Laboratories that own a fibre-coupled time-domain terahertz spectrometer want images, not only single spectra: coatings, laminates, tablets, paintings. They need a benchtop terahertz imaging XY scanning stage that maps a flat sample point by point at a terahertz focus, while the spectrometer records a pulse at every pixel. It must work in reflection and in transmission, and laboratory staff must be able to change between the two.

The spectrometer's emitter and receiver are given. Each is a cylinder 25 mm in diameter and 34.5 mm long, 58 mm with its lead boot, with one fibre and one coaxial lead. The fibre must not bend tighter than 30 mm. The room is dry and clean, the bench level, and the operator present. About 40 will be built a year.

| Item | Target or limit |
|---|---|
| Scanned field | 150 x 150 mm |
| Scan speed | up to 40 mm/s |
| Sample | up to 2 kg, its weight centred anywhere in the field |
| Position error over the field | 0.25 mm at most |
| Change of sample height over the field, with 2 kg | 0.5 mm at most |
| Focus height, set by hand | from the sample's underside to 20 mm above it |
| Beam angle in reflection | 10 degrees from the normal at most |
| Emitter and receiver, fine sideways setting | 1 mm each way, in two directions |
| Terahertz path, emitter to receiver | 150 to 1,100 mm |
| Bench space, with all travel | 550 x 550 mm |
| Height, at any setting | 400 mm |
| Mass | 16 kg at most |
| Supply | 24 V DC, 15 W |
| Stop | an external contact must cut motor power |

## Design

**What moves, and what it weighs**

Scanning the head would flex the fibres on every line and disturb pulse timing; transmission would also need two heads moving together. So the sample moves and the optics stand still.

The sample plate and its carriage weigh about 0.5 kg, the Y-moving parts another 1.5 kg. With a 2 kg sample, Y moves 4 kg. Reaching 40 mm/s within 1 mm takes 0.04² / (2 x 0.001) = 0.8 m/s², or 3.2 N.

**Main choices**

| Question | Chosen | Alternative | Why it loses |
|---|---|---|---|
| Support | actuator on one edge, profile rail on the other | actuator alone | the sample plate's side strips, 83 mm wide in all, bend 20 x 154³ / (3 x 69,000 x 443) = 0.8 mm |
| Drive | 2 mm ball screw | belt, 40 mm a turn | 0.2 mm a full step; 0.01 N m gives only 1.6 N |
| Optics | folded arms | straight lens tubes | at the same focal length, focus to lens, lens to antenna, antenna and fibre bend take 101.6 + 39 + 58 + 30 = 229 mm above and below the sample; with focus travel and base, 500 mm high |
| Reflection | two leaning arms | one upright arm with a beam splitter | two passes leave a quarter of the power |

**Keeping the middle open**

Transmission needs a free opening under the whole field. Both actuators therefore lie along plate edges. The beam stands at x = 239 mm, just past the deck's edge at 228 mm, so the lower arm can see the sample.

This puts the Y rail at x = 218.5 mm, inside the load's reach. A 20 N sample at the field's far edge stands at x = 389 mm and lifts the Y actuator by 20 x 170.5 / 191 = 18 N. Profile rails hold lift. A milled saddle on both Y blocks runs under the middle plate's right strip and supports the far end of the X rail.

In transmission the full cone widens 1 mm in radius for every 8 mm below the focus. With the focus 20 mm above the sample's underside, it passes every edge:

| Underside of | Below the focus | Cone's radius | Edge to axis, at the nearest |
|---|---|---|---|
| Sample plate | 24 mm | 3.0 mm | 3.5 mm |
| X block | 45.6 mm | 5.7 mm | 6.5 mm |
| Middle plate | 51 mm | 6.4 mm | 7 mm |
| Saddle | 64.6 mm | 8.1 mm | 9 mm |
| Y blocks | 72.6 mm | 9.1 mm | 10.5 mm |
| Deck | 78 mm | 9.8 mm | 11 mm |

An X rail 4 mm further forward would leave 2.5 mm beside the block and shade part of the edge row even with the focus at the sample's underside, where the cone is 3.2 mm in radius at the block's foot. A saddle 2 mm nearer at the Y rail would clip the cone from 11 mm up, and a cross arm 3 mm nearer from 3.4 mm up.

**One actuator, used twice**

X and Y share every actuator piece. A third of the motor's 0.03 N m gives 0.01 x 2π x 0.9 / 0.002 = 28 N, rated at 25 N. That leaves over 20 N for seals, nut and cable, and for spinning up rotor and screw. At 40 mm/s the screw turns at 1,200 rpm. Two flanged bearings fix it at the motor end; the far journal floats. Both axes are level, so there is no brake.

Squareness comes from dowels, without adjustment. Carriage dowels 28 mm apart with 0.02 mm play allow 0.02 / 28 x 150 = 0.11 mm over the field. The X actuator's own dowels, 175 mm apart, add 0.02 mm.

Slot sensors trip 0.7 mm past the stroke; polyurethane rings end the travel at 1.5 mm.

**The smallest angle two arms can share**

Mirror carriers have a 13.5 mm radius. At 76.2 mm focal length they would touch below asin(13.5 / 76.2) = 10.2 degrees, over the limit. At 101.6 mm they touch below 7.6 degrees, so the arms lean 8 degrees. The path is 2 x (50.8 + 33 + 101.6) = 371 mm.

Each arm is pinned to the optics plate 100 mm from the focus. The same arms fit seats at 8 degrees left and right, upright, and upside down; neighbouring seats share holes. Round-ended tongues, with end centres 19 mm apart and 0.03 mm play, align the root and each carrier with the arm within 0.09 degree, without a jig.

**Setting focus and antennas**

The head, about 2 kg, slides on two size 9 rails with four blocks. An M6 x 1 screw moves it 30 mm, from 7 mm below the sample's underside to 23 mm above. The head's weight takes up the thread play, a pin in a slot ends the travel, and a nylon-tipped screw locks the journal.

In each antenna mount a yoke slides vertically and a holder slides fore and aft within it, 1.5 mm each way. One slanted spring presses both against their thumb screws: 1.33 N/mm x 6.5 mm = 8.6 N, or 6 N along each direction.

**Materials and processes at 40 a year**

This volume favours stock material and short set-ups over tooling. Aluminium is 6061-T6, anodised. A steel breadboard would weigh 20 kg; aluminium weighs under 7 kg.

| Pieces | Material | Process and what it asks |
|---|---|---|
| Deck, middle plate, sample plate | aluminium | laser cut, faced on both sides to 4 mm; in deck and middle plate, rail groove and dowel holes in one set-up |
| Breadboard, rear and optics plates, slide base and table | aluminium | milled; related seats from one side |
| Actuator body, carriage, motor mount, end block, junction box | aluminium | milled; radii in pockets |
| Saddle, spacer, brackets, controller case | aluminium | milled |
| Roots, arms, carriers, mount frames, antenna holders | aluminium | milled from flat bar |
| Lids, cheeks, controller floor and ends | aluminium | laser cut |
| Yokes, focus nut, thrust block | brass C360 | milled; these slide or turn against other metals |
| Posts, focus screw | stainless 303 | turned |
| Flags, stop rings | stainless 304 | laser cut; flags bent once |
| Trim springs | stainless 304 | coiled |
| Jog knobs | aluminium | turned |
| Boards | FR4 | etched, soldered |

Motors with encoders, ball screws, rails, bearings, couplings, sensors, mirrors, connectors, stop relay and fasteners are bought.

**Cables and stop**

Each actuator's junction box gathers motor, encoder and sensors into one 5 mm cable. The X cable rolls in a flat loop of 39 mm radius over the deck. Antenna leads are clipped behind the optics plate and do not move during a scan. A loop through the stop socket holds in a relay on the controller board; opening it cuts the motor rail.

**Assembly and service**

The controller goes on the breadboard first, then posts and deck. Each actuator is built aside, with its carriage keel pushed against the datum rail's blocks while it is screwed down; the ball nut is tightened after that, near the fixed bearings. Screws at the outer rails are tightened after a run to and fro. Column, slide, head and arms follow. Each stop ring is bonded to its antenna once, at the greatest signal. Junction lids are unscrewed from above; a hole in the middle plate gives access to the covered screw of the Y lid.

**Check against the brief**

| Target | Verdict |
|---|---|
| Field | met in reflection and in transmission, 150 x 150 mm; tablets and other samples smaller than the 157 x 158 mm window need a carrier sheet that terahertz waves pass, which isn't in the model yet |
| Reflection and transmission | met, each arm changes seat by four screws and two pins |
| Speed | to be tested at half current with 2 kg; 40 mm/s is 1,200 rpm, and 28 N takes two thirds of the torque at standstill |
| Sample 2 kg | met for drive, 3.2 N of 25 N, and for guides: with sample and moving parts, 40 N, all at the field's rear edge and the tilt held by the Y carriage alone, a size 5 block takes 40 x 184 / (2 x 17) = 216 N of 540 N; not rated for a leaning hand |
| Position | to be tested; dowel play takes 0.13 of 0.25 mm |
| Height change | to be tested; estimated at 0.23 mm with the saddle as drawn, see below |
| Focus | met, 7 mm below to 23 mm above; in transmission the cone is clear at 20 mm above |
| Beam angle | met, 8 degrees |
| Antenna setting | met, 1.5 mm each way |
| Terahertz path | met, 371 mm |
| Fibre bend | to be tested in every seat; laid out for 38 mm |
| Bench space | met, 466 x 482 mm, from sample plate to lock screw |
| Height | met, 335 mm in transmission at top focus |
| Mass | met by estimate, 14 kg |
| Supply | 24 V met; power to be tested: with the drivers at half current about 24 x 0.3 + 2.5 = 9.7 W, while the motor rail's full 0.6 A would take 14.4 W and, with 2.5 W at 5 V, make 16.9 W, over the limit of 15 W, so the drivers must stay at half current |
| Stop | to be tested; a relay on the controller board opens the motor rail |

Trade-offs remain. The clear cone costs some stiffness. With rails and saddle close to the beam, the X rail would lie 176.5 mm behind the saddle's cross arm and the load 168.5 mm from the Y rail, and the sample would sink by an estimated 0.2 mm. At 183.5 and 170.5 mm it sinks by 0.2 x (183.5 / 176.5)³ x (170.5 / 168.5)² = 0.23 mm.

Channels and plate edges are open pinch points, and at full current a slow stall would push with 85 N. Both motor drivers are therefore set to half current, for 42 N, and the controller must still be programmed to cut it as soon as an encoder falls behind. The pinch points stay open: covers must be added before release, or the buyer asked whether trained staff may work without them. The X cable has no carrier, so its flexing life needs a test.

design.py (build123d, millimetres) builds the pieces and their assembly, and ends with product, the parts list, where each made piece names the folder of its shop programs. Its other words: bodies: what moves as one, the first standing still; joins: how the copies of a body hold; joints: a tree, each at 0 in the pose drawn; stops: copies that meet at the end of a range; couples: gears, screws, belts and cables; followers: pushed along until they touch; springs: their two ends; cables: drawn only; order: each copy with the way it comes from, and how far; show: about six seconds of the product at work; carries: the load of its use; yearly: how many are made in a year; spec: the ratings, loads, sizes and flows of such a product; drives: what moves each axis; tools: tool points with their payload; unit: two parts of one bought reducer or screw. Part 1 of 4:

FILE: design.py
"""Terahertz imaging stage: two ball-screw axes carry a sample under a four-mirror reflection head."""
import math

from build123d import *


# ---------------------------------------------------------------- metric fasteners
PITCH = {1.6: 0.35, 2: 0.4, 2.5: 0.45, 3: 0.5, 4: 0.7, 6: 1}
CLEAR = {2: 2.4, 2.5: 2.9, 3: 3.4, 4: 4.5, 6: 6.6}  # ISO 273, medium
COUNTERBORE = {2: 4.2, 2.5: 5, 3: 6, 4: 8, 6: 11}
CAP_HEAD = {1.6: (3, 1.5), 2: (3.8, 1.5), 2.5: (4.5, 2), 3: (5.5, 2.5), 4: (7, 3), 6: (10, 5)}  # ISO 4762: head, key
BUTTON_HEAD = {2.5: (4.7, 1.3, 1.5), 3: (5.7, 1.65, 2), 4: (7.6, 2.2, 2.5)}  # ISO 7380: head, height, key
SUNK_KEY = {2: 1.3, 3: 2, 4: 2.5, 6: 4}
SUNK_HEAD = 2.24  # ISO 10642: head diameter over thread diameter
PAN_D, PAN_H, PAN_SEAT = 3, 0.6, 3.4  # JCIS 10-70 precision pan head M2, and its counterbore
BUTTON_SEAT = (6.5, 1.8)  # counterbore in which an M3 button head lies flush and is free to shift
TIGHT, SLIP = -0.02, 0.02  # reamed dowel holes
LEAD_IN, DOWEL_SLOT = 0.3, 1  # chamfer at the mouth of a seat; the second slip hole of a dowel pair is drawn out toward the first
EDGE_BREAK, CORNER_BREAK = 0.2, 0.5  # chamfer on an edge and radius on a corner that a hand meets
SOFT_GRIP = 0.3  # interference of rubber parts, on diameter
GRID, OPTICAL_T = 25, 12.7  # metric optical breadboard, M6

# ---------------------------------------------------------------- base and plates
BASE_W = 450
BASE_BOLTS = [(425, 25), (425, 425), (25, 425), (225, 225)]  # the fourth corner lies under a post
POST_D, POST_L, POST_FOOT, POST_HEAD = 14, 102, 12, 10
POSTS = [(22, 21), (190, 21), (205, 207), (22, 207)]
PLATE_T, PLATE_DEEP, PLATE_R, WINDOW_R = 4, 260, 1, 3
DECK_W, MIDDLE_W, SAMPLE_W = 228, 315, 240
DECK_DEEP = 275
STAGE_H = 23  # from an actuator's foot to its carriage's top
DECK_Z = OPTICAL_T + POST_L
MIDDLE_Z = DECK_Z + PLATE_T + STAGE_H
SAMPLE_Z = MIDDLE_Z + PLATE_T + STAGE_H
SAMPLE_X = 207
# In transmission, openings, deck edge, outer rails and saddle clear a cone of 1 in 8 from a focus 20 over the sample's underside
OPENING = (115, 280, 76, 240)  # beam opening in the middle plate: x from, to, y from, to
WINDOW = (9.5, 166.5, 79, 237)  # window in the sample plate
STROKE, TRIP, OVERRUN = 150, 0.7, 1.5  # past the stroke, a sensor trips and then a bumper meets
X_LEFT = 19  # what is left of X's stroke toward the right
Y_ACTUATOR, X_ACTUATOR = (27.5, 240), (77, 28)  # middle of each body's motor end

# ---------------------------------------------------------------- ball rails
SIZE_9 = dict(wide=9, high=6.5, pitch=20, hole=3.5, head=6, sink=3.5, top=10, gap=2, block=20, long=28.9, steel=18.9, thread=3, deep=3,
              holes=[(x, y) for x in (-5, 5) for y in (-7.5, 7.5)])  # MGN9C
SIZE_5 = dict(wide=5, high=3.6, pitch=15, hole=2.4, head=3.6, sink=0.8, top=6, gap=1.5, block=12, long=16, steel=9.6, thread=2, deep=1.5,
              holes=[(0, -4), (0, 4)])  # MGN5C
X_RAIL_L, X_RAIL = 195, (217.5, 249.5)  # length and middle
Y_RAIL_L, Y_RAIL = 255, (218.5, 145.5)
RAIL_GROOVE, GROOVE_R, RAIL_PLAY = 0.6, 3.2, 0.2  # each rail is pushed against one wall of a groove that is cut with its actuator's dowel holes
X_BLOCK, Y_BLOCKS = 280, (66.5, 106.5)  # places on the rails
SPACER_L, SPACER_H, SPACER_SCREW = 31, STAGE_H - SIZE_9["top"] + RAIL_GROOVE, 6
NOTCH_L, NOTCH_H, SPACER_RIB = 21, 4.1, 8.8
# The saddle lies on both Y blocks and stiffens the middle plate's right strip: with 2 kg the sample sinks about 0.23 under the beam
SADDLE_PAD, SADDLE_ARM, SADDLE_RIB, SADDLE_END = 23, (58, 74), (281, 298), 255
SADDLE_PITCH, SADDLE_SINK, KEY_WAY = 40, 5.3, 5.8

# ---------------------------------------------------------------- actuator: x along it from the motor end, z up from its foot
BODY_L, BODY_W, BODY_H, BODY_WALL, FLOOR, BODY_EDGE = 217, 54, 21, 5, 3, 0.8
AXIS_H = 11.5
GUIDE_Y, GUIDE_L, GUIDE_X, SHOULDER = 14, 186, 116, 0.8  # inner rails and the datum shoulder
FOOT_SCREWS = [(x, y) for x in (42, 96, 150) for y in (-7, 7)]
FOOT_DOWELS = [(28, 0), (203, 0)]
END_Y = (BODY_W - BODY_WALL) / 2
END_SCREWS = [(y, z) for y in (-END_Y, END_Y) for z in (4, 17)]
END_DOWELS, END_PIN, END_SLOT = [(-END_Y, 10.5), (END_Y, 10.5)], 5, 3.5
DRIVER_WAY = (4.4, 14)  # notches in the floor for a driver on the lower motor screws
LEAD_WAY, LEAD_GROOVE, LEAD_RUN = 19.25, (2.5, 1.5), (8, 208)  # the far sensor's lead lies in the floor
COVER_W, COVER_T, COVER_L = 4.5, 0.2, 180  # under a strip of tape
CAR_L, CAR_W, CAR_BOSS, CAR_KEEL = 34, 42.6, 15, 4
CAR_UNDER = FLOOR + SIZE_5["top"]
CAR_DATUM = SIZE_5["block"] / 2 - GUIDE_Y
CAR_FIRST = 41  # the carriage's middle at the motor end of its stroke
CAR_LAST = CAR_FIRST + STROKE
CAR_BLOCKS = [(x, y) for y in (-GUIDE_Y, GUIDE_Y) for x in (-8.5, 8.5)]
CAR_SCREWS, CAR_SEAT = [(x + u, y + v) for x, y in CAR_BLOCKS for u, v in SIZE_5["holes"]], 19.6
CAR_TAPS = [(x, y) for x in (-13, 13) for y in (-14, 14)]
CAR_DOWELS, CAR_PIN = [(0, -14), (0, 14)], 3  # they set X square to Y
SCREW_D, LEAD, JOURNAL, DRIVE_END = 6, 2, 4, 3  # ball screw 6 x 2
SCREW_START, LOCK_THREAD, SCREW_END, FLOAT = 3.5, 10.5, 222.5, 0.3  # the far journal slides in its bearing, FLOAT each way
NUT_D, NUT_L, NUT_FLANGE, NUT_FLAT, NUT_T, NUT_PCD = 12, 16, 24, 16, 3.5, 18
NUT_BORE = NUT_D + 0.3
BEARING_W, FIXED_D, FIXED_FLANGE, FIXED_LIP, FLOATING_D, INNER_D = 4, 9, 10.3, 1, 10, 5.6  # F684ZZ and MR104ZZ
FIXED_SEAT, FLOATING_SEAT = FIXED_D - 0.01, FLOATING_D - 0.01  # N7; flanges and a shoulder take the thrust
FIXED_X, SHIM_T, LOCK_NUT_T = 13.5, 0.3, 2  # the shim between the inner rings is picked for preload
SHOULDER_X, JOURNAL_END = FIXED_X + 2 * BEARING_W + SHIM_T, SCREW_END + BEARING_W + 2 * FLOAT
NOSE_D, NOSE_BORE, NOSE_L = 16.5, 13.5, SHOULDER_X - FIXED_LIP
MOUNT_T, FLANGE_T, MOUNT_LOW, MOUNT_H, MOUNT_SINK = 6.5, 3, 0.5, 22, 2.5
MOTOR_W, MOTOR_L, MOTOR_EDGE, MOTOR_CAPS = 20, 38, 2, (4.5, 9.5)  # NEMA 8
MOTOR_PILOT, PILOT_H, MOTOR_SHAFT, SHAFT_L = 15, 1.5, 4, 9
MOTOR_SCREWS = [(u, v) for u in (-8, 8) for v in (-8, 8)]
ENCODER_L, ENCODER_SEAMS = 16, (2, 10.3)
COUPLING_D, COUPLING_L, COUPLING_X, CLAMP_AT, CLAMP_Y, CLAMP_SEAT = 12, 13, 3, 4, 3.8, 1.5
ACCESS_L, ACCESS_W = 11, 4.5  # slots over the clamp screws
END_WING, END_L, END_CROWN, END_ROOT, SCALLOP_R, END_BORE = 10, 13, 25, 33, 3.2, 8.8
GREASE_HOLES, GREASE_D = [(-10, 13.5), (10, 13.5)], 3.4
HOME_STOP, END_STOP = CAR_FIRST - CAR_L / 2 - OVERRUN, CAR_LAST + CAR_L / 2 + NUT_T + OVERRUN
SPIGOT_D, SPIGOT_L, HOME_BUMPER_D = 12.5, 3, 16  # a ring on the mount's nose stops the carriage
BUMPER_SEAT_D, BUMPER_SEAT_L, END_BUMPER_BORE = 11.5, 2, 8  # a ring in the end block stops the nut
FLAG_T, FLAG_L, FLAG_H, FLAG_FOOT, FLAG_R, FLAG_Y, FLAG_Z = 0.5, 5, 6, 5.2, 0.5, 17.5, 12.5
FLAG_SCREW = 3.2  # from the blade's middle
SENSOR_W, SENSOR_H, SENSOR_GAP, SENSOR_EAR, SENSOR_SCREW = 5, 10, 1.8, 1.5, 4.3
SENSORS = [(CAR_FIRST - CAR_L / 2 - FLAG_L - TRIP, FLAG_Y), (CAR_LAST + CAR_L / 2 + FLAG_L + TRIP, FLAG_Y)]
BOX_L, BOX_Y, BOX_Z, BOX_WALL, BOX_END, BOX_R, LID_T = 40, (10.5, 44), (1.5, 19.5), 2, 5, 2.6, 2
BOX_X = (-MOUNT_T - BOX_L, -MOUNT_T)
BOX_SCREWS = [(33, 6), (33, 15)]
LID_SCREWS = [(-43, 40.5), (-9.7, 40.5), (-26.5, 14)]
LID_BOSS = 6
JUNCTION_X, JUNCTION_Y, JUNCTION_Z, JUNCTION_T = (-42, -12.5), (18, 37), 6, 1
JUNCTION_SCREWS = [(-30.5, 21), (-31, 34)]
JUNCTION_HEADERS = {"motor": (-37.5, 21.5, 0), "encoder": (-38.5, 30, 90), "home": (-16.5, 22.5, 90), "end": (-16.5, 31.5, 90)}  # x, y, turn
STAGE_HEADER = (-24, 27.5)
PLUG_WAYS = {"motor": 4, "encoder": 5, "sensor": 3, "stage": 10, "panel": 4, "stop": 3}  # on one board, plugs with unlike pins have unlike counts, so that none fits another's header
WIRE_NOTCH, WIRE_BORE, CABLE_NOTCH, SENSOR_WAY = 3.5, 2.6, 7, 18
WIRE_Z, CABLE_Z, BUSH_LIP, BUSH_RIM = BOX_Z[1] - WIRE_NOTCH / 2, BOX_Z[1] - CABLE_NOTCH / 2, 0.4, 0.6

# ---------------------------------------------------------------- column and focus slide: x right, y up, z forward from the rear plate
BRACKET_W, BRACKET_L, BRACKET_T, BRACKET_R, BRACKET_SINK = 38, 51, 9.5, 5, 5
BRACKET_SLOT = (20.5, 42)  # slot ends, from the heel
REAR_W, REAR_X, REAR_Y, REAR_Z, REAR_EDGE = 150, 282, 446, OPTICAL_T + 94, 0.5
REAR_BOLTS = [(x, y) for x in (-50, 50) for y in (-50, 50)]
BRACKETS = [REAR_X - GRID / 2, REAR_X + 2.5 * GRID]
SLIDE_AT = (-23, 25)  # the slide's middle on the rear plate
SLIDE_W, SLIDE_L, SLIDE_T, SLIDE_R, SLIDE_EDGE, RAIL_SEAT, SLIDE_RAIL_L = 100, 96, 8, 3, 1, 1.5, 95
SLIDE_SCREWS = [(42, -25), (42, 25), (-39.5, -12.5), (-39.5, 37.5)]
TABLE_AT, TABLE_W, TABLE_L, TABLE_BACK, TABLE_FRONT = (-8, -5), 84, 76, 9, 22
TABLE_GAUGE, TABLE_GROOVE, TABLE_BLOCKS = 19, 21, (-26, 6)
TABLE_FLOOR = SLIDE_T - RAIL_SEAT + SIZE_9["top"]
TABLE_SCREWS, TABLE_SINK = [(x, y) for x in (-36, 36) for y in (-25, 25)], 6
TABLE_DOWELS, TABLE_PIN, TABLE_SLOT = [(-36, 12), (36, 12)], 5, 5.5
ACCESS_D = 8
FOCUS_RANGE = (0, 30)  # from 7 under the face on which the sample lies to 23 over it
FOCUS_STROKE = FOCUS_RANGE[1] - FOCUS_RANGE[0]
STOP_PIN, STOP_X, STOP_SLOT, STOP_DEEP = 4, 36, 4.4, 4
# The focus screw stands on the rear plate's top edge, in the open behind the optics plate
FOCUS_D, FOCUS_PITCH, FOCUS_BEHIND, FOCUS_THREAD, FOCUS_L = 6, 1, 17, 48, 50
FOCUS_KNOB_D, FOCUS_KNOB_L, FOCUS_JOURNAL, FOCUS_JOURNAL_L = 20, 14, 4, 14
CLIP_GROOVE, CLIP_D, CLIP_T = 3.2, 7, 0.6  # DIN 6799
THRUST_W, THRUST_T, THRUST_REAR, THRUST_SCREW = 36, 8, 7, 12.5
THRUST_BEARING_D, THRUST_BEARING_H, RACE_T = 10, 4, 1.2  # F4-10M
FOCUS_NUT_Z, FOCUS_NUT_H, FOCUS_NUT_W, FOCUS_NUT_FOOT, FOCUS_NUT_R = 37, 14, 12, 6.5, 2.6
LOCK_L, TIP_D, TIP_L = 8, 2, 1  # thumb screws with a nylon tip

# ---------------------------------------------------------------- optics: x right, y rearward from the plate's face, z up from the focus
OPTICS_W, OPTICS_T, OPTICS_TOP, OPTICS_LOW, OPTICS_EDGE, AIM_HOLE = 120, 10, 134, -126, 1, 3.5
FOCUS_AT = (239, REAR_Y - TABLE_FRONT - OPTICS_T, SAMPLE_Z - 3)
TILT = 8
SEATS = (-TILT, TILT, 0, 180)  # reflection, left and right; transmission, above and below
SEAT_PIN, SEAT_SCREWS = 100, (79, 110)  # distances from the focus
MIRROR_D, MIRROR_PCD, FOCUSING, COLLIMATING = 25.4, 19.05, 101.6, 50.8  # 1 inch off-axis paraboloids, 90 degrees
FOCUSING_H, COLLIMATING_H = 17, 20  # thickness at the middle
ARM_L, ARM_W, ARM_T, ARM_GAP, ARM_SCREW, ARM_SINK = 206, 27, 8, 0.3, 8.5, 3.3
CARRIER_T, CARRIER_H, INNER_CARRIER = 8, 22, -128
ARM_UNDER = FOCUSING + CARRIER_H
BEAM_Y = -ARM_L + CARRIER_T + FOCUSING_H
ANTENNA_Y = INNER_CARRIER - COLLIMATING_H
BRANCH_L, BRANCH_Y, BRANCH_R, BEAM_HOLE = 66.5, (-176, -124), 3, 1.8
ROOT_T, ROOT_LOW, ROOT_GAP = 8, 71.5, 0.3
# A tongue on the root and on each carrier sits in a pocket under the arm and holds it within 0.1 degree
TONGUE_L, TONGUE_W, TONGUE_H, TONGUE_PLAY, POCKET_H = 24, 5, 1.5, 0.03, 1.7
ARM_JOINTS = (-ARM_L + CARRIER_T / 2, INNER_CARRIER + CARRIER_T / 2, -ROOT_T / 2)
ARM_SCREWS = [(x, y) for y in ARM_JOINTS for x in (-ARM_SCREW, ARM_SCREW)]
TRIM_X, GROOVE_H, HEAD_GROOVE, TRIM_SCREW, COLLAR_HOLE = 59.5, 2, 6.5, 13, 6.5
FRAME_W, FRAME_T, CHEEK_T, CHEEK_HOLE, TRIM = 48, 6, 1.5, 32, 1.5  # antenna mount: x rearward, y up
LOBE, LOBE_R, FRAME_CORNER, RELIEF = (23.5, -16), 8, 4, (-14, 8, 1.5)
CHEEK_SCREWS = [(-21.5, 15), (21.5, 15), (-21.5, -15)]
FRAME_BEVEL = (3, 6)  # the frame's front corners lie back between the cheeks
HOLDER_W, HOLDER_TOP, HOLDER_LOW, HOLDER_EDGE = 31, 14.5, -16.5, 2.5
YOKE_W, YOKE_BAR, YOKE_GAP, PLAY = 38, 2.5, (11, -8), 0.06
SPRING_WAY, SPRING_ASIDE, SPRING_SEATS, SPRING_SLOT = -45, 1.5, (15, 30), 6
SPRING_D, SPRING_WIRE, SPRING_FREE, SPRING_COILS = 5, 0.6, 21.5, 10
TOP_TRIM_L, FRONT_TRIM_L, KEY_HOLE = 12, 15, 3.6
ANTENNA_D, ANTENNA_L, ANTENNA_X, BOOT = 25, 34.5, 39, ((6, 10.5), (4.7, 13))
ANTENNA_SEAT = ANTENNA_D + 0.05  # for a 25 mm antenna module
# A ring on each antenna stops it at its distance from the collimator, and the ring's tab sets its polarisation
RING_D, RING_T, RING_TAB, RING_REACH, RING_WAY, RING_SEAT, RING_NOTCH = 27.2, 1, 2.9, 14.5, 135, 27.5, 3
LEAD_CLIPS = [(-46, 88), (46, 88)]  # on the optics plate's back
MOUNT_ROOM = 3  # in transmission, at high focus, the lower antenna mount rises into a notch in the deck's rear edge, with this room round it

# ---------------------------------------------------------------- controller: from its front left lower corner
CASE_AT, CASE_W, CASE_D, CASE_H = (33, 49), 140, 138, 22.5
CASE_END, CASE_TOP, CASE_WALL, CASE_FLOOR, CASE_EDGE, CASE_R = 3, 2, 2.5, 2, 1, 3.2
CASE_BOLTS, BOLT_SINK, BOSS_D, BOSS_H, STEM_D = [(x, y) for x in (44, 94) for y in (45, 95)], 6.5, 14, 9.5, 11.5
CORNER_L, CORNER_W = 11.3, 7  # screw blocks
CASE_END_SCREWS = [(y, z) for y in (3.6, CASE_D - 3.6) for z in (6, 17)]
CASE_FLOOR_SCREWS = [(x, y) for x in (12, CASE_W - 12) for y in (3.6, CASE_D - 3.6)]
EAR_L, EAR_NOTCH, EAR_HOLE, END_R = 14, 5, (122, 9), 2
LINK_SOCKETS, LINK_Z, LINK_HOLE = (23, 43.5), 12.5, 10.2
AXIS_SOCKETS, STOP_SOCKET, AXIS_Z = (68, 110), 89, 11.25
LINK_NOSE, AXIS_NOSE, COUPLING_NUT = 7, 12.5, 7  # thread lengths of the sockets and of the plugs
JOGS, JOG_Z, JOG_D, JOG_L, JOG_GAP, JOG_BORE, JOG_HOLE = (23, 53), 11.5, 15, 13, 3.5, 9, 7.2
PCB_X, PCB_Y, PCB_Z, PCB_T, PCB_SHIFT, PCB_RIM = (55, 124), (2.7, 110), 5, 1.6, 2, 1
PCB_TOP = PCB_Z + PCB_T
PCB_SCREWS = [(119.5, 7.5), (75, 24), (59.5, 94), (119.5, 94)]
USB = dict(x=64, wide=12, high=11, deep=16.3)  # USB type B
IO = dict(x=85, wide=15.24, high=5.08, deep=8.5)  # pin socket, 2 x 6 ways at 2.54, without a latch
POWER = dict(x=105.5, wide=12.2, high=8.6, deep=12)  # pluggable terminal, 5.08 pitch
RELAY_AT, RELAY = (110, 70), (7.5, 12.5, 10)  # the stop relay, on the board
PORT_PLAY, PORT_Y, PORT_R, POWER_NOTCH = 0.75, 0.7, 1.6, (4, 2.5)
USB_PEGS, USB_PEG_D = [(USB["x"] + side * 6.02, 10.9) for side in (-1, 1)], 2.3
SIDE_HEADERS = {"serial": 23, "sync": 33.5, "jog y": 60, "jog x": 72}  # along the board's left edge
GH, SH = dict(pitch=1.25, ends=4.5, thick=4.25, deep=4.05, plug=7.3), dict(pitch=1, ends=3, thick=2.9, deep=4.25, plug=6.3)  # JST series

# ---------------------------------------------------------------- cables
STAGE_CABLE, ANTENNA_LEAD = 5, 2
CLIP_W, CLIP_WALL, CLIP_REACH, LEAD_CLIP_REACH = 10, 1.2, 10.5, 10
MIDDLE_CLIP, DECK_CLIP = (108, 98), (186, 178)
LOOP_R, LOOP_SPARE = (DECK_CLIP[0] - MIDDLE_CLIP[0]) / 2, 5  # the X cable's loop between these clips, and its straight run out of a clip at each end of Y's stroke
MIDDLE_PASS, MIDDLE_PASS_L, MIDDLE_PASS_W = (82, 122), 22, 9  # the stage plug passes through
DECK_PASSES, DECK_PASS_D, GROMMET_BORE, GROMMET_D, GROMMET_LIP = [(93, 260), (150, 234)], 20, 15, 22.5, 1.5  # Y cable, X cable
CABLE_BEND, FIBRE_BEND = 19, 38  # at least 3 diameters, and 30 for the fibres
LEAD_Y, PLUG_X, PLUG_Y, FIBRE_PLUG_D, COAXIAL_PLUG_W = 465, 68, 6, 10, 8  # the pigtails hang behind the rear plate

UP, DOWN = (Align.CENTER, Align.CENTER, Align.MIN), (Align.CENTER, Align.CENTER, Align.MAX)
LOW = (Align.MIN, Align.MIN)
PX, NX, PY, NY, PZ, NZ = (1, 0, 0), (-1, 0, 0), (0, 1, 0), (0, -1, 0), (0, 0, 1), (0, 0, -1)


# ================================================================ features
def facing(way, points):
    """Places whose z axis points that way."""
    return [Location(Plane(origin=p, z_dir=way)) for p in points]


def level(z, points):
    return [Pos(x, y, z) for x, y in points]


def across(way, x, points):
    return facing(way, [(x, y, z) for y, z in points])


def polar(radius, degrees):
    return radius * math.cos(math.radians(degrees)), radius * math.sin(math.radians(degrees))


def drill(d, depth):
    Cylinder(d / 2, depth, align=DOWN, mode=Mode.SUBTRACT)


def tap(d, depth):
    """A blind thread, with its core hole two pitches deeper."""
    drill(d, depth)
    drill(d - PITCH[d], depth + 2 * PITCH[d])


def counterbore(d, sink, depth):
    drill(CLEAR[d], depth)
    drill(COUNTERBORE[d], sink)


def countersink(d, depth):
    drill(CLEAR[d], depth)
    Cone(CLEAR[d] / 2, SUNK_HEAD * d / 2, (SUNK_HEAD * d - CLEAR[d]) / 2, align=DOWN, mode=Mode.SUBTRACT)


def lead_in(d):
    Cone(d / 2, d / 2 + LEAD_IN, LEAD_IN, align=DOWN, mode=Mode.SUBTRACT)


def fit(d, depth):
    """A seat with its lead-in."""
    drill(d, depth)
    lead_in(d)


def dressed_hole(d, thick):
    """Through a plate, with both its edges broken."""
    fit(d, thick)
    with Locations(*facing(NZ, [(0, 0, -thick)])):
        lead_in(d)


def pin_seat(d, depth):
    """A dowel is pressed so deep: there its chamfer meets the step that the reamer leaves."""
    fit(d + TIGHT, depth - (d - 1) / 10)
    drill(d - 0.2, depth + 0.5)


def floating_seat(depth):
    drill(CLEAR[3], depth)
    drill(*BUTTON_SEAT)


def slot(middle, along, out, wide, travel, depth):
    """A hole drawn out by `travel`, in a face that looks toward `out`."""
    with BuildSketch(Plane(origin=middle, x_dir=along, z_dir=out)) as mouth:
        SlotCenterToCenter(travel, wide)
    extrude(mouth.sketch, amount=-depth, mode=Mode.SUBTRACT)


def span(x0, x1, y0, y1, radius=0, mode=Mode.ADD):
    """A rectangle by its sides."""
    with Locations(((x0 + x1) / 2, (y0 + y1) / 2)):
        if radius:
            RectangleRounded(x1 - x0, y1 - y0, radius, mode=mode)
        else:
            Rectangle(x1 - x0, y1 - y0, mode=mode)


def hexagon(z, flats, amount, mode=Mode.SUBTRACT):
    extrude(Pos(0, 0, z) * Face(Wire.make_polygon([polar(flats / math.sqrt(3), 60 * k) for k in range(6)])), amount, dir=PZ, mode=mode)


def near(shapes, *points):
    return [shapes.sort_by_distance(p)[0] for p in points]


def rail_holes(size, length):
    count = int((length - 10) // size["pitch"]) + 1
    return [(k - (count - 1) / 2) * size["pitch"] for k in range(count)]


def grid(count):
    return [((i - (count - 1) / 2) * GRID, (j - (count - 1) / 2) * GRID) for j in range(count) for i in range(count)]


def seat_holes(radius, seat=0):
    """The two holes of an arm's seat at that distance from the focus."""
    return [polar(radius, 90 - seat + side * TILT / 2) for side in (1, -1)]


def spot(place, *point):
    return [round(v, 4) for v in (place * Pos(*point)).position]


def way(place, *direction):
    return [round(b - a, 4) for a, b in zip((place * Pos(0, 0, 0)).position, (place * Pos(*direction)).position)]


# ================================================================ where the units stand
Y_STAGE = Pos(*Y_ACTUATOR, DECK_Z + PLATE_T) * Rot(0, 0, -90)
X_STAGE = Pos(*X_ACTUATOR, MIDDLE_Z + PLATE_T)
STAGES = [Y_STAGE, X_STAGE]
CARS = [Y_STAGE * Pos(CAR_LAST, 0, 0), X_STAGE * Pos(CAR_LAST - X_LEFT, 0, 0)]
SPINDLES = [s * Location(Plane(origin=(0, 0, AXIS_H), x_dir=PY, z_dir=PX)) for s in STAGES]  # z along the ball screw
Y_RAIL_AT = Pos(*Y_RAIL, DECK_Z + PLATE_T - RAIL_GROOVE) * Rot(0, 0, 90)
X_RAIL_AT = Pos(*X_RAIL, MIDDLE_Z + PLATE_T - RAIL_GROOVE)
Y_BLOCKS_AT, X_BLOCK_AT = [Y_RAIL_AT * Pos(y - Y_RAIL[1], 0, 0) for y in Y_BLOCKS], X_RAIL_AT * Pos(X_BLOCK - X_RAIL[0], 0, 0)
REAR = Pos(REAR_X, REAR_Y, REAR_Z) * Rot(90, 0, 0)
SLIDE = REAR * Pos(*SLIDE_AT, 0)
TABLE = SLIDE * Pos(*TABLE_AT, 0)
OPTICS = Pos(*FOCUS_AT)
THRUST = Pos(FOCUS_AT[0], REAR_Y + FOCUS_BEHIND, REAR_Z + REAR_W / 2)
SIDES = (-1, 1)
ARMS = [OPTICS * Rot(0, side * TILT, 0) for side in SIDES]
TRIMS = [arm * Location(Plane(origin=(side * TRIM_X, ANTENNA_Y, FOCUSING), x_dir=PY, z_dir=PX)) for arm, side in zip(ARMS, SIDES)]
CASE = Pos(*CASE_AT, OPTICAL_T)


def plan(place, points):
    return [tuple(spot(place, x, y, 0)[:2]) for x, y in points]


SPACER_TAPS = [(-SPACER_SCREW, 0), (SPACER_SCREW, 0)]
BRACKET_BOLTS = [(x, REAR_Y - y) for x in BRACKETS for y in BRACKET_SLOT]
CLIP_SCREWS = [(MIDDLE_CLIP[0] - CLIP_REACH, MIDDLE_CLIP[1]), (DECK_CLIP[0] + CLIP_REACH, DECK_CLIP[1])]
Y_BLOCK_SCREWS = [p for place in Y_BLOCKS_AT for p in plan(place, SIZE_9["holes"])]
RIB_X, ARM_Y = sum(SADDLE_RIB) / 2, sum(SADDLE_ARM) / 2
SADDLE_SCREWS = [(Y_RAIL[0], Y_BLOCKS[0]), ((Y_RAIL[0] + RIB_X) / 2, ARM_Y), *[(RIB_X, ARM_Y + k * SADDLE_PITCH) for k in range(5)]]
THRUST_SCREWS = [(side * THRUST_SCREW, OPTICAL_T / 2 - FOCUS_BEHIND) for side in SIDES]
SLIDE_RAILS = [TABLE_AT[0] + side * TABLE_GAUGE for side in SIDES]
SLIDE_ACCESS = [(TABLE_AT[0] + x, TABLE_AT[1] + y) for x, y in TABLE_SCREWS]
TABLE_BLOCK_SCREWS = [(side * TABLE_GAUGE + v, y + u) for side in SIDES for y in TABLE_BLOCKS for u, v in SIZE_9["holes"]]


# ================================================================ base and plates
def make_breadboard():
    with BuildPart() as board:
        with BuildSketch():
            RectangleRounded(BASE_W, BASE_W, PLATE_R, align=LOW)
        extrude(amount=OPTICAL_T)
        taps = [(x + BASE_W / 2, y + BASE_W / 2) for x, y in grid(BASE_W // GRID)]
        taps += POSTS + BRACKET_BOLTS + plan(CASE, CASE_BOLTS)  # under posts, brackets and controller
        with Locations(*level(OPTICAL_T, BASE_BOLTS)):
            counterbore(6, BOLT_SINK, OPTICAL_T)
        with Locations(*level(OPTICAL_T, taps)):
            drill(6, OPTICAL_T)
    return board.part


def make_post():
    with BuildPart() as post:
        Cylinder(POST_D / 2, POST_L, align=UP)
        chamfer(post.edges().filter_by(GeomType.CIRCLE), 0.4)
        with Locations((0, 0, POST_L)):
            tap(4, POST_HEAD)
        with Locations(*facing(NZ, [(0, 0, 0)])):
            tap(6, POST_FOOT)
    return post.part


def actuator_seat(stage, rail, length):
    # Screw and dowel holes for an actuator, and groove and screw holes for its rail; the dowels are pressed flush with the underside
    half = SIZE_9["wide"] / 2
    with BuildSketch(Plane.XY.offset(PLATE_T)) as groove:
        with Locations(Pos(0, 0, -rail.position.Z) * rail):
            span(-length / 2 - GROOVE_R, length, -half, half + RAIL_PLAY, GROOVE_R)
    extrude(groove.sketch, amount=-RAIL_GROOVE, mode=Mode.SUBTRACT)
    with Locations(*level(PLATE_T, plan(stage, FOOT_SCREWS) + plan(rail, [(x, 0) for x in rail_holes(SIZE_9, length)]))):
        drill(3, PLATE_T)
    with Locations(*level(PLATE_T, plan(stage, FOOT_DOWELS))):
        fit(3 + TIGHT, PLATE_T)


def make_deck():
    flanks = [FOCUS_AT[0] - TRIM_X + side * (FRAME_T / 2 + CHEEK_T + MOUNT_ROOM) for side in SIDES]
    with BuildPart() as deck:
        with BuildSketch() as outline:
            RectangleRounded(DECK_W, DECK_DEEP, PLATE_R, align=LOW)
            span(*flanks, FOCUS_AT[1] + ANTENNA_Y - FRAME_W / 2 - MOUNT_ROOM, DECK_DEEP + 2 * WINDOW_R, WINDOW_R, Mode.SUBTRACT)  # lower antenna mount
            fillet(near(outline.vertices(), *[(x, DECK_DEEP) for x in flanks]), PLATE_R)
            with Locations(*DECK_PASSES):
                Circle(DECK_PASS_D / 2, mode=Mode.SUBTRACT)  # stage cables
        extrude(amount=PLATE_T)
        actuator_seat(Y_STAGE, Y_RAIL_AT, Y_RAIL_L)
        with Locations(*level(PLATE_T, POSTS)):
            countersink(4, PLATE_T)
        with Locations(*level(PLATE_T, CLIP_SCREWS[1:])):
            drill(4, PLATE_T)
    return deck.part


# Dowels place the middle plate on Y's carriage, countersunk screws the sample plate on X's. The screws at the outer rails
# are free to shift, and are tightened last, after a run to and fro
MIDDLE_SCREWS, MIDDLE_DOWELS = plan(CARS[0], CAR_TAPS), plan(CARS[0], CAR_DOWELS)
SAMPLE_SCREWS, OUTRIGGER_SCREWS = plan(CARS[1], CAR_TAPS), plan(X_BLOCK_AT, SPACER_TAPS)


def make_middle_plate():
    with BuildPart() as plate:
        with BuildSketch():
            RectangleRounded(MIDDLE_W, PLATE_DEEP, PLATE_R, align=LOW)
            span(*OPENING, WINDOW_R, Mode.SUBTRACT)
            with Locations(MIDDLE_PASS):
                SlotOverall(MIDDLE_PASS_L, MIDDLE_PASS_W, mode=Mode.SUBTRACT)  # X cable
        extrude(amount=PLATE_T)
        actuator_seat(X_STAGE, X_RAIL_AT, X_RAIL_L)
        with Locations(*level(PLATE_T, MIDDLE_SCREWS)):
            floating_seat(PLATE_T)
        with Locations(*facing(NZ, [(*MIDDLE_DOWELS[0], 0)])):
            fit(3 + SLIP, PLATE_T)
        slot((*MIDDLE_DOWELS[1], 0), PX, NZ, 3 + SLIP, DOWEL_SLOT, PLATE_T)
        with Locations(*level(PLATE_T, SADDLE_SCREWS)):
            drill(3, PLATE_T)
        with Locations(*level(PLATE_T, Y_BLOCK_SCREWS[:4] + plan(Y_STAGE, LID_SCREWS[1:2]))):
            drill(KEY_WAY, PLATE_T)  # a key reaches the front Y block's screws and the covered screw of Y's lid
        with Locations(*level(PLATE_T, CLIP_SCREWS[:1])):
            drill(4, PLATE_T)
    return plate.part


def make_sample_plate():
    on_plate = lambda points: level(PLATE_T, [(x - SAMPLE_X, y) for x, y in points])
    with BuildPart() as plate:
        with BuildSketch():
            RectangleRounded(SAMPLE_W, PLATE_DEEP, PLATE_R, align=LOW)
            span(*WINDOW, WINDOW_R, Mode.SUBTRACT)
        extrude(amount=PLATE_T)
        with Locations(*on_plate(SAMPLE_SCREWS)):
            countersink(3, PLATE_T)
        with Locations(*on_plate(OUTRIGGER_SCREWS)):
            floating_seat(PLATE_T)
    return plate.part


def make_y_saddle():
    """In the middle plate's coordinates, with its underside on z = 0."""
    left, right = Y_RAIL[0] - SADDLE_PAD / 2, Y_RAIL[0] + SADDLE_PAD / 2
    with BuildPart() as saddle:
        with BuildSketch() as outline:
            span(left, right, Y_BLOCKS[0] - SPACER_L / 2, Y_BLOCKS[1] + SPACER_L / 2, PLATE_R)
            span(left, SADDLE_RIB[1], *SADDLE_ARM, PLATE_R)
            span(*SADDLE_RIB, SADDLE_ARM[0], SADDLE_END, PLATE_R)
            fillet(near(outline.vertices(), *[(right, y) for y in SADDLE_ARM], (SADDLE_RIB[0], SADDLE_ARM[1])), 5.2)
        extrude(amount=SPACER_H)
        with Locations(*level(SPACER_H, Y_BLOCK_SCREWS)):
            counterbore(3, NOTCH_H, SPACER_H)
        with Locations(*facing(NZ, [(x, y, 0) for x, y in SADDLE_SCREWS])):
            counterbore(3, SADDLE_SINK, SPACER_H)
    return saddle.part


def make_rail_spacer():
    wide = SIZE_9["block"]
    with BuildPart() as spacer:
        Box(SPACER_L, wide, SPACER_H, align=UP)
        with BuildSketch(Plane.XY.offset(SPACER_H)):
            span(-NOTCH_L / 2, NOTCH_L / 2, SPACER_RIB / 2, wide, 2.6)
            mirror(about=Plane.XZ)
        extrude(amount=-NOTCH_H, mode=Mode.SUBTRACT)
        with Locations(*level(SPACER_H, SIZE_9["holes"])):
            drill(CLEAR[3], SPACER_H)
        with Locations(*level(SPACER_H, SPACER_TAPS)):
            tap(3, 7)
    return spacer.part


# ================================================================ actuator
GUIDE_SCREWS = [(GUIDE_X + x, y) for y in (-GUIDE_Y, GUIDE_Y) for x in rail_holes(SIZE_5, GUIDE_L)]
SENSOR_SCREWS = [(x, y - SENSOR_SCREW) for x, y in SENSORS]
FLAG_SCREWS = [(FLAG_Y - FLAG_SCREW, FLAG_Z)]
NUT_SCREWS = [(side * NUT_PCD / 2, AXIS_H) for side in SIDES]
# Where the leads pass the junction box's walls: the middle of each notch, with x through the wall
WIRE_ENTRIES = [Pos(BOX_X[0] + BOX_WALL / 2, JUNCTION_HEADERS["encoder"][1], WIRE_Z), Pos(JUNCTION_HEADERS["motor"][0], BOX_Y[0] + BOX_WALL / 2, WIRE_Z) * Rot(0, 0, 90)]
SENSOR_ENTRY = Pos(-(MOUNT_T + BOX_END) / 2, SENSOR_WAY, WIRE_Z)
CABLE_ENTRY = Pos(STAGE_HEADER[0], BOX_Y[1] - BOX_WALL / 2, CABLE_Z) * Rot(0, 0, 90)


def make_actuator_body():
    inner, datum = BODY_W / 2 - BODY_WALL, -GUIDE_Y - SIZE_5["wide"] / 2
    with BuildPart() as body:
        with BuildSketch(Plane.YZ) as section:
            span(-BODY_W / 2, BODY_W / 2, 0, BODY_H)
            chamfer(section.vertices(), BODY_EDGE)
            span(-inner, inner, FLOOR + SHOULDER, BODY_H, mode=Mode.SUBTRACT)
            span(datum, inner, FLOOR, BODY_H, mode=Mode.SUBTRACT)
        extrude(amount=BODY_L)
        with Locations(*level(FLOOR, GUIDE_SCREWS + SENSOR_SCREWS)):
            drill(2, FLOOR)
        with Locations(*level(FLOOR, FOOT_SCREWS)):
            countersink(3, FLOOR)
        with Locations(*facing(NZ, [(*FOOT_DOWELS[0], 0)])):
            fit(3 + SLIP, FLOOR)
        slot((*FOOT_DOWELS[1], 0), PX, NZ, 3 + SLIP, DOWEL_SLOT, FLOOR)
        for y in {y for y, _ in MOTOR_SCREWS}:
            slot((0, y, 0), PX, NZ, DRIVER_WAY[0], 2 * DRIVER_WAY[1], FLOOR)
        slot((sum(LEAD_RUN) / 2, LEAD_WAY, FLOOR), PX, PZ, LEAD_GROOVE[0], LEAD_RUN[1] - LEAD_RUN[0], LEAD_GROOVE[1])
        with Locations(*across(NX, 0, END_SCREWS), *across(PX, BODY_L, END_SCREWS)):
            tap(2.5, 6)
        with Locations(*across(NX, 0, END_DOWELS), *across(PX, BODY_L, END_DOWELS)):
            pin_seat(2, END_PIN)
    return body.part


def make_carriage():
    with BuildPart() as carriage:
        with BuildSketch(Plane.YZ):
            span(-CAR_W / 2, CAR_W / 2, CAR_UNDER, STAGE_H)
            span(CAR_DATUM, CAR_BOSS / 2, CAR_KEEL, CAR_UNDER)
            with Locations((0, AXIS_H)):
                Circle(NUT_BORE / 2, mode=Mode.SUBTRACT)
        extrude(amount=CAR_L / 2, both=True)
        with Locations(*level(STAGE_H, CAR_SCREWS)):
            counterbore(2, STAGE_H - CAR_SEAT, STAGE_H - CAR_UNDER)
        with Locations(*level(STAGE_H, CAR_TAPS)):
            tap(3, 5)
        with Locations(*level(STAGE_H, CAR_DOWELS)):
            pin_seat(3, CAR_PIN)
        with Locations(*across(PX, CAR_L / 2, [(0, AXIS_H)])):
            lead_in(NUT_BORE)
        with Locations(*across(PX, CAR_L / 2, NUT_SCREWS)):
            tap(3, 5.3)
        with Locations(*across(PX, CAR_L / 2, FLAG_SCREWS), *across(NX, -CAR_L / 2, FLAG_SCREWS)):
            tap(2, 4.2)
    return carriage.part


def make_motor_mount():
    motor_screws = [(y, AXIS_H + z) for y, z in MOTOR_SCREWS]
    with BuildPart() as mount:
        with BuildSketch(Plane.YZ):
            span(-BODY_W / 2, BOX_Y[1], MOUNT_LOW, MOUNT_H, PLATE_R)
        extrude(amount=-MOUNT_T)
        with BuildSketch(Plane.YZ.offset(-FLANGE_T)):
            span(-BODY_W, -BOX_Y[0], 0, STAGE_H)
        extrude(amount=-MOUNT_T, mode=Mode.SUBTRACT)
        with Locations(*across(PX, 0, [(0, AXIS_H)])):
            Cylinder(NOSE_D / 2, NOSE_L - SPIGOT_L, align=UP)
            Cylinder(SPIGOT_D / 2, NOSE_L, align=UP)
        with Locations(*across(NX, -MOUNT_T, [(0, AXIS_H)])):
            fit(MOTOR_PILOT, PILOT_H + 0.5)
            drill(NOSE_BORE, MOUNT_T + FIXED_X + FIXED_LIP)
        with Locations(*across(NX, FIXED_X + FIXED_LIP, [(0, AXIS_H)]), *across(PX, NOSE_L, [(0, AXIS_H)])):
            fit(FIXED_SEAT, NOSE_L - FIXED_X - FIXED_LIP)
        with Locations(*across(PX, 0, motor_screws)):
            drill(CLEAR[2], MOUNT_T)
            drill(PAN_SEAT, MOUNT_SINK)
        with Locations(*across(NX, -MOUNT_T, END_SCREWS)):
            counterbore(2.5, MOUNT_T - FLANGE_T, MOUNT_T)
        with Locations(*across(PX, 0, BOX_SCREWS)):
            counterbore(2.5, MOUNT_SINK, MOUNT_T)
        with Locations(*across(PX, 0, END_DOWELS[1:])):
            fit(2 + SLIP, MOUNT_T)
        slot((0, *END_DOWELS[0]), PY, PX, 2 + SLIP, DOWEL_SLOT, MOUNT_T)
        with Locations(SENSOR_ENTRY * Pos(0, 0, -WIRE_NOTCH / 2)):
            Box(MOUNT_T + BOX_END, WIRE_NOTCH, MOUNT_H, align=UP, mode=Mode.SUBTRACT)  # the sensors' leads
        with BuildSketch(Plane.XY.offset(MOUNT_H)):
            with Locations((COUPLING_X - CLAMP_AT, 0), (COUPLING_X + CLAMP_AT, 0)):
                SlotOverall(ACCESS_L, ACCESS_W, rotation=90)
        extrude(amount=AXIS_H - MOUNT_H, mode=Mode.SUBTRACT)
    return mount.part


def make_end_block():
    half = BODY_W / 2
    with BuildPart() as block:
        with BuildSketch(Plane.XY.offset(MOUNT_LOW)):
            Polygon((0, -half), (END_WING, -half), (END_WING, -END_ROOT / 2), (END_L, -END_CROWN / 2),
                    (END_L, END_CROWN / 2), (END_WING, END_ROOT / 2), (END_WING, half), (0, half), align=None)
        extrude(amount=BODY_H - MOUNT_LOW)
        with BuildSketch(Plane.YZ.offset(FLANGE_T)):
            with Locations(*[(y + math.copysign(SCALLOP_R, y), z + math.copysign(SCALLOP_R, z - AXIS_H)) for y, z in END_SCREWS]):
                RectangleRounded(4 * SCALLOP_R, 4 * SCALLOP_R, SCALLOP_R)
        extrude(amount=END_L, mode=Mode.SUBTRACT)
        with Locations(*across(PX, END_L, [(0, AXIS_H)])):
            fit(FLOATING_SEAT, BODY_L + END_L - SCREW_END - FLOAT)
            drill(END_BORE, END_L)
        with Locations(*across(NX, 0, [(0, AXIS_H)])):
            fit(BUMPER_SEAT_D, BUMPER_SEAT_L)
        with Locations(*across(NX, 0, END_SCREWS)):
            drill(CLEAR[2.5], FLANGE_T)
        with Locations(*across(NX, 0, END_DOWELS[1:])):
            fit(2 + SLIP, 4.5)
        slot((0, *END_DOWELS[0]), PY, NX, 2 + SLIP, DOWEL_SLOT, END_SLOT)
        with Locations(*across(NX, 0, GREASE_HOLES)):
            drill(GREASE_D, END_L)
    return block.part


def make_junction_box():
    (x0, x1), (y0, y1), (z0, z1) = BOX_X, BOX_Y, BOX_Z
    inside = (x0 + BOX_WALL, x1 - BOX_END, y0 + BOX_WALL, y1 - BOX_WALL)
    (corner_x, corner_y), (front_x, front_y) = LID_SCREWS[0], LID_SCREWS[2]
    with BuildPart() as box:
        with BuildSketch(Plane.XY.offset(z0)):
            span(x0, x1, y0, y1, PLATE_R)
        extrude(amount=z1 - z0)
        with BuildSketch(Plane.XY.offset(z1)) as room:
            span(*inside)
            span(x0, corner_x + LID_BOSS / 2, corner_y - LID_BOSS / 2, y1, mode=Mode.SUBTRACT)
            span(front_x - LID_BOSS / 2, front_x + LID_BOSS / 2, y0, front_y + LID_BOSS / 2, mode=Mode.SUBTRACT)
            fillet(room.vertices(), 1.6)
        extrude(amount=JUNCTION_Z - z1, mode=Mode.SUBTRACT)
        with BuildSketch(Plane.XY.offset(JUNCTION_Z)):  # relief under the board, on both sides of its seat
            span(inside[0], min(x for x, _ in JUNCTION_SCREWS) - 3, inside[2], corner_y - LID_BOSS / 2, BOX_R)
            span(front_x + LID_BOSS / 2, *inside[1:], BOX_R)
        extrude(amount=z0 + BOX_WALL - JUNCTION_Z, mode=Mode.SUBTRACT)
        with Locations(*level(z1, LID_SCREWS)):
            tap(2, 4.7)
        with Locations(*level(JUNCTION_Z, JUNCTION_SCREWS)):
            drill(2, JUNCTION_Z - z0)
        with Locations(*across(PX, x1, BOX_SCREWS)):
            drill(2.5, BOX_END)
        with Locations(*WIRE_ENTRIES):
            Box(2 * BOX_WALL, WIRE_NOTCH, WIRE_NOTCH, mode=Mode.SUBTRACT)
        with Locations(SENSOR_ENTRY):
            Box(MOUNT_T + BOX_END + BOX_WALL, WIRE_NOTCH, WIRE_NOTCH, mode=Mode.SUBTRACT)
        with Locations(CABLE_ENTRY):
            Box(2 * BOX_WALL, CABLE_NOTCH, CABLE_NOTCH, mode=Mode.SUBTRACT)
    return box.part


def make_junction_lid():
    with BuildPart() as lid:
        with BuildSketch():
            span(*BOX_X, *BOX_Y, PLATE_R)
        extrude(amount=LID_T)
        with Locations(*level(LID_T, LID_SCREWS)):
            countersink(2, LID_T)
    return lid.part


def make_junction_board():
    with BuildPart() as board:
        with BuildSketch():
            span(*JUNCTION_X, *JUNCTION_Y, PLATE_R)
            with Locations(*JUNCTION_SCREWS):
                Circle(1.1, mode=Mode.SUBTRACT)
        extrude(amount=JUNCTION_T)
    return board.part


def make_flag():
    """Its foot lies on z = 0, its blade stands on x = 0."""
    with BuildPart() as flag:
        with BuildSketch(Plane.XZ) as profile:
            span(-FLAG_FOOT, FLAG_T / 2, 0, FLAG_T)
            span(-FLAG_T / 2, FLAG_T / 2, 0, FLAG_L)
            fillet(near(profile.vertices(), (FLAG_T / 2, 0)), FLAG_R + FLAG_T)
            fillet(near(profile.vertices(), (-FLAG_T / 2, FLAG_T)), FLAG_R)
        extrude(amount=FLAG_H / 2, both=True)
        with Locations((-FLAG_SCREW, 0, FLAG_T)):
            drill(2.2, FLAG_T)
    return flag.part


# ================================================================ column and focus slide
def make_bracket():
    """Heel at the origin, foot toward -y."""
    middle, long = sum(BRACKET_SLOT) / 2, BRACKET_SLOT[1] - BRACKET_SLOT[0]
    with BuildPart() as bracket:
        with BuildSketch(Plane.YZ) as profile:
            span(-BRACKET_L, 0, 0, BRACKET_T)
            span(-BRACKET_T, 0, 0, BRACKET_L)
            fillet(near(profile.vertices(), (-BRACKET_T, BRACKET_T)), BRACKET_R)
        extrude(amount=BRACKET_W / 2, both=True)
        for face, along in ((Plane.XY, -middle), (Plane.XZ, middle)):
            for wide, deep in ((CLEAR[6], BRACKET_T), (COUNTERBORE[6], BRACKET_SINK)):
                with BuildSketch(face.offset(BRACKET_T)):
                    with Locations((0, along)):
                        SlotCenterToCenter(long, wide, rotation=90)
                extrude(amount=-deep, mode=Mode.SUBTRACT)
    return bracket.part

def make_rear_plate():
    on_plate = lambda points: [(SLIDE_AT[0] + x, SLIDE_AT[1] + y) for x, y in points]
    with BuildPart() as plate:
        with BuildSketch():
            RectangleRounded(REAR_W, REAR_W, PLATE_R)
        extrude(amount=-OPTICAL_T)
        chamfer(plate.edges().group_by(Axis.Z)[-1], REAR_EDGE)
        chamfer(plate.edges().group_by(Axis.Z)[0], EDGE_BREAK)
        with Locations(*grid(REAR_W // GRID), *on_plate(SLIDE_SCREWS[:2])):
            dressed_hole(6, OPTICAL_T)
        with Locations(*REAR_BOLTS):
            fit(CLEAR[6], OPTICAL_T)
        with Locations(*facing(NZ, [(x, y, -OPTICAL_T) for x, y in REAR_BOLTS])):
            fit(COUNTERBORE[6], BOLT_SINK)
        with Locations(*on_plate(SLIDE_ACCESS)):
            dressed_hole(ACCESS_D, OPTICAL_T)  # for the optics plate's screws
        with Locations(*facing(PY, [(FOCUS_AT[0] + x - REAR_X, REAR_W / 2, -FOCUS_BEHIND - y) for x, y in THRUST_SCREWS])):
            tap(4, 9.2)
    return plate.part


STOP_AT = (TABLE_AT[0] + STOP_X, TABLE_AT[1] + sum(FOCUS_RANGE) / 2)


def make_slide_base():
    with BuildPart() as base:
        with BuildSketch():
            RectangleRounded(SLIDE_W, SLIDE_L, SLIDE_R)
        extrude(amount=SLIDE_T)
        chamfer(base.edges().group_by(Axis.Z)[-1], SLIDE_EDGE)
        with Locations(*level(SLIDE_T, [(x, 0) for x in SLIDE_RAILS])):
            Box(SIZE_9["wide"] + 0.1, SLIDE_L, RAIL_SEAT, align=DOWN, mode=Mode.SUBTRACT)
        with Locations(*level(SLIDE_T, [(x, y) for x in SLIDE_RAILS for y in rail_holes(SIZE_9, SLIDE_RAIL_L)])):
            drill(3, SLIDE_T)
        with Locations(*level(SLIDE_T, SLIDE_SCREWS)):
            countersink(6, SLIDE_T)
        with Locations(*level(SLIDE_T, SLIDE_ACCESS)):
            drill(ACCESS_D, SLIDE_T)
        with Locations(*level(SLIDE_T, [STOP_AT])):
            fit(STOP_PIN + TIGHT, SLIDE_T)  # the pin is pressed flush with the back
    return base.part


def make_slide_table():
    thick = TABLE_FRONT - TABLE_BACK
    with BuildPart() as table:
        with BuildSketch(Plane.XY.offset(TABLE_BACK)):
            RectangleRounded(TABLE_W, TABLE_L, PLATE_R)
        extrude(amount=thick)
        with Locations(*level(TABLE_FLOOR, [(side * TABLE_GAUGE, 0) for side in SIDES])):
            Box(TABLE_GROOVE, TABLE_L, thick, align=DOWN, mode=Mode.SUBTRACT)
        with BuildSketch(Plane.XY.offset(TABLE_BACK)):
            with Locations((STOP_X, 0)):
                RectangleRounded(STOP_SLOT, FOCUS_STROKE + STOP_PIN, STOP_PIN / 2)
        extrude(amount=STOP_DEEP, mode=Mode.SUBTRACT)
        with Locations(*level(TABLE_FRONT, TABLE_BLOCK_SCREWS)):
            countersink(3, TABLE_FRONT - TABLE_FLOOR)
        with Locations(*facing(NZ, [(x, y, TABLE_BACK) for x, y in TABLE_SCREWS])):
            counterbore(4, TABLE_SINK, thick)
        with Locations(*level(TABLE_FRONT, TABLE_DOWELS)):
            pin_seat(3, TABLE_PIN)
    return table.part


def make_thrust_block():
    """The focus screw's axis is its z axis."""
    with BuildPart() as block:
        with BuildSketch():
            span(-THRUST_W / 2, THRUST_W / 2, -FOCUS_BEHIND, THRUST_REAR, PLATE_R)
        extrude(amount=THRUST_T)
        with Locations(*level(THRUST_T, THRUST_SCREWS)):
            drill(CLEAR[4], THRUST_T)
        with Locations((0, 0, THRUST_T)):
            fit(FOCUS_JOURNAL + 0.03, THRUST_T)
        with Locations(*facing(PY, [(0, THRUST_REAR, THRUST_T / 2)])):
            drill(3, THRUST_REAR)
    return block.part


FOCUS_GROOVE = THRUST_BEARING_H + THRUST_T + 0.1  # from the screw's shoulder
FOCUS_REACH = REAR_Y + FOCUS_BEHIND - FOCUS_AT[1] - OPTICS_T  # from the optics plate's back to the screw
FOCUS_NUT_SCREWS = [(side * THRUST_SCREW, FOCUS_NUT_Z) for side in SIDES]


def make_focus_screw():
    """Its shoulder stands on z = 0."""
    with BuildPart() as screw:
        Cylinder(FOCUS_JOURNAL / 2, FOCUS_JOURNAL_L, align=DOWN)
        Cylinder(FOCUS_D / 2, FOCUS_L, align=UP)
        with Locations((0, 0, FOCUS_L)):
            Cylinder(FOCUS_KNOB_D / 2, FOCUS_KNOB_L, align=UP)  # knurled
        rims = screw.edges().filter_by(GeomType.CIRCLE)
        chamfer([e for e in rims if e.radius > FOCUS_D], 0.5)
        chamfer(screw.edges().filter_by(GeomType.CIRCLE).sort_by(Axis.Z)[0], LEAD_IN)
        with BuildSketch(Plane.XY.offset(-FOCUS_GROOVE)):
            Circle(FOCUS_JOURNAL)
            Circle(CLIP_GROOVE / 2, mode=Mode.SUBTRACT)
        extrude(amount=-CLIP_T - 0.05, mode=Mode.SUBTRACT)
    return screw.part


def make_focus_nut():
    """The screw's axis is its z axis; its foot lies on the optics plate's back."""
    half, foot = FOCUS_NUT_W / 2, FOCUS_NUT_FOOT - FOCUS_REACH
    with BuildPart() as nut:
        with BuildSketch() as outline:
            Circle(half)
            span(-half, half, foot, 0)
            span(-THRUST_W / 2, THRUST_W / 2, -FOCUS_REACH, foot, PLATE_R)
            fillet(near(outline.vertices(), (-half, foot), (half, foot)), FOCUS_NUT_R)
            Circle(FOCUS_D / 2, mode=Mode.SUBTRACT)
        extrude(amount=FOCUS_NUT_H / 2, both=True)
        with Locations(*facing(PY, [(x, foot, 0) for x, _ in FOCUS_NUT_SCREWS])):
            drill(CLEAR[4], FOCUS_NUT_FOOT)
    return nut.part


# ================================================================ optics
def from_focus(points):
    """Points of the slide's table as they lie on the optics plate."""
    return [(spot(TABLE, x, y, 0)[0] - FOCUS_AT[0], spot(TABLE, x, y, 0)[2] - FOCUS_AT[2]) for x, y in points]


def seat_pattern(radius):
    """Neighbouring seats share a hole."""
    return sorted({(round(x, 3), round(y, 3)) for seat in SEATS for x, y in seat_holes(radius, seat)})


PLATE_CLIPS = [Location(Plane(origin=(x, OPTICS_T, z), x_dir=(-side, 0, 1), z_dir=PY)) for side, (x, z) in zip(SIDES, LEAD_CLIPS)]
LEAD_CLIP_SCREWS = [spot(clip, LEAD_CLIP_REACH, 0, 0)[::2] for clip in PLATE_CLIPS]


def make_optics_plate():
    """Its face lies on z = 0, the focus at the origin."""
    back = lambda points: facing(NZ, [(x, y, -OPTICS_T) for x, y in points])
    with BuildPart() as plate:
        with BuildSketch():
            span(-OPTICS_W / 2, OPTICS_W / 2, OPTICS_LOW, OPTICS_TOP, 2)
        extrude(amount=-OPTICS_T)
        chamfer(plate.edges().group_by(Axis.Z)[-1] + plate.edges().group_by(Axis.Z)[0], OPTICS_EDGE)
        dressed_hole(AIM_HOLE, OPTICS_T)
        with Locations(*seat_pattern(SEAT_PIN)):
            dressed_hole(4 + SLIP, OPTICS_T)
        with Locations(*[p for radius in SEAT_SCREWS for p in seat_pattern(radius)]):
            dressed_hole(3, OPTICS_T)
        with Locations(*back(from_focus(TABLE_SCREWS) + LEAD_CLIP_SCREWS + FOCUS_NUT_SCREWS)):
            tap(4, 6.6)
        with Locations(*back(from_focus(TABLE_DOWELS[:1]))):
            fit(3 + SLIP, 6)
        slot((*from_focus(TABLE_DOWELS)[1], -OPTICS_T), PX, NZ, 3 + SLIP, DOWEL_SLOT, TABLE_SLOT)
    return plate.part


def tongue(y, thick):
    """On the upper edge of a root or carrier, with the arm's two threads through it."""
    with BuildPart(mode=Mode.PRIVATE) as key:
        with BuildSketch(Plane(origin=(0, y, thick / 2), x_dir=PX, z_dir=PY)):
            SlotOverall(TONGUE_L, TONGUE_W)
        extrude(amount=TONGUE_H)
        chamfer(key.edges().group_by(Axis.Y)[-1], LEAD_IN)
    add(key.part)
    with Locations(*facing(PY, [(side * ARM_SCREW, y + TONGUE_H, thick / 2) for side in SIDES])):
        tap(3, TONGUE_H + 6.2)


def make_root(side):
    """Back on z = 0, the focus at the origin. The inner edge stands upright and the lower one lies level in reflection."""
    lean, outer = math.radians(TILT), side * ARM_W / 2
    inner = lambda y: -side * (y * math.tan(lean) - ROOT_GAP)
    low = ROOT_LOW * math.cos(lean)
    corners = [(outer, ARM_UNDER), (inner(ARM_UNDER), ARM_UNDER), (inner(low), low), (outer, low + abs(outer - inner(low)) * math.tan(lean))]
    with BuildPart() as root:
        with BuildSketch():
            Polygon(*corners[::side], align=None)
        extrude(amount=ROOT_T, dir=PZ)
        with Locations(*level(ROOT_T, [p for radius in SEAT_SCREWS for p in seat_holes(radius)])):
            counterbore(3, ARM_SINK, ROOT_T)
        with Locations(*facing(NZ, [(x, y, 0) for x, y in seat_holes(SEAT_PIN)])):
            fit(4 + TIGHT, ROOT_T)  # the pins are pressed flush with the front
        tongue(ARM_UNDER, ROOT_T)
    return root.part


def make_left_root():
    return make_root(-1)


def make_right_root():
    return make_root(1)
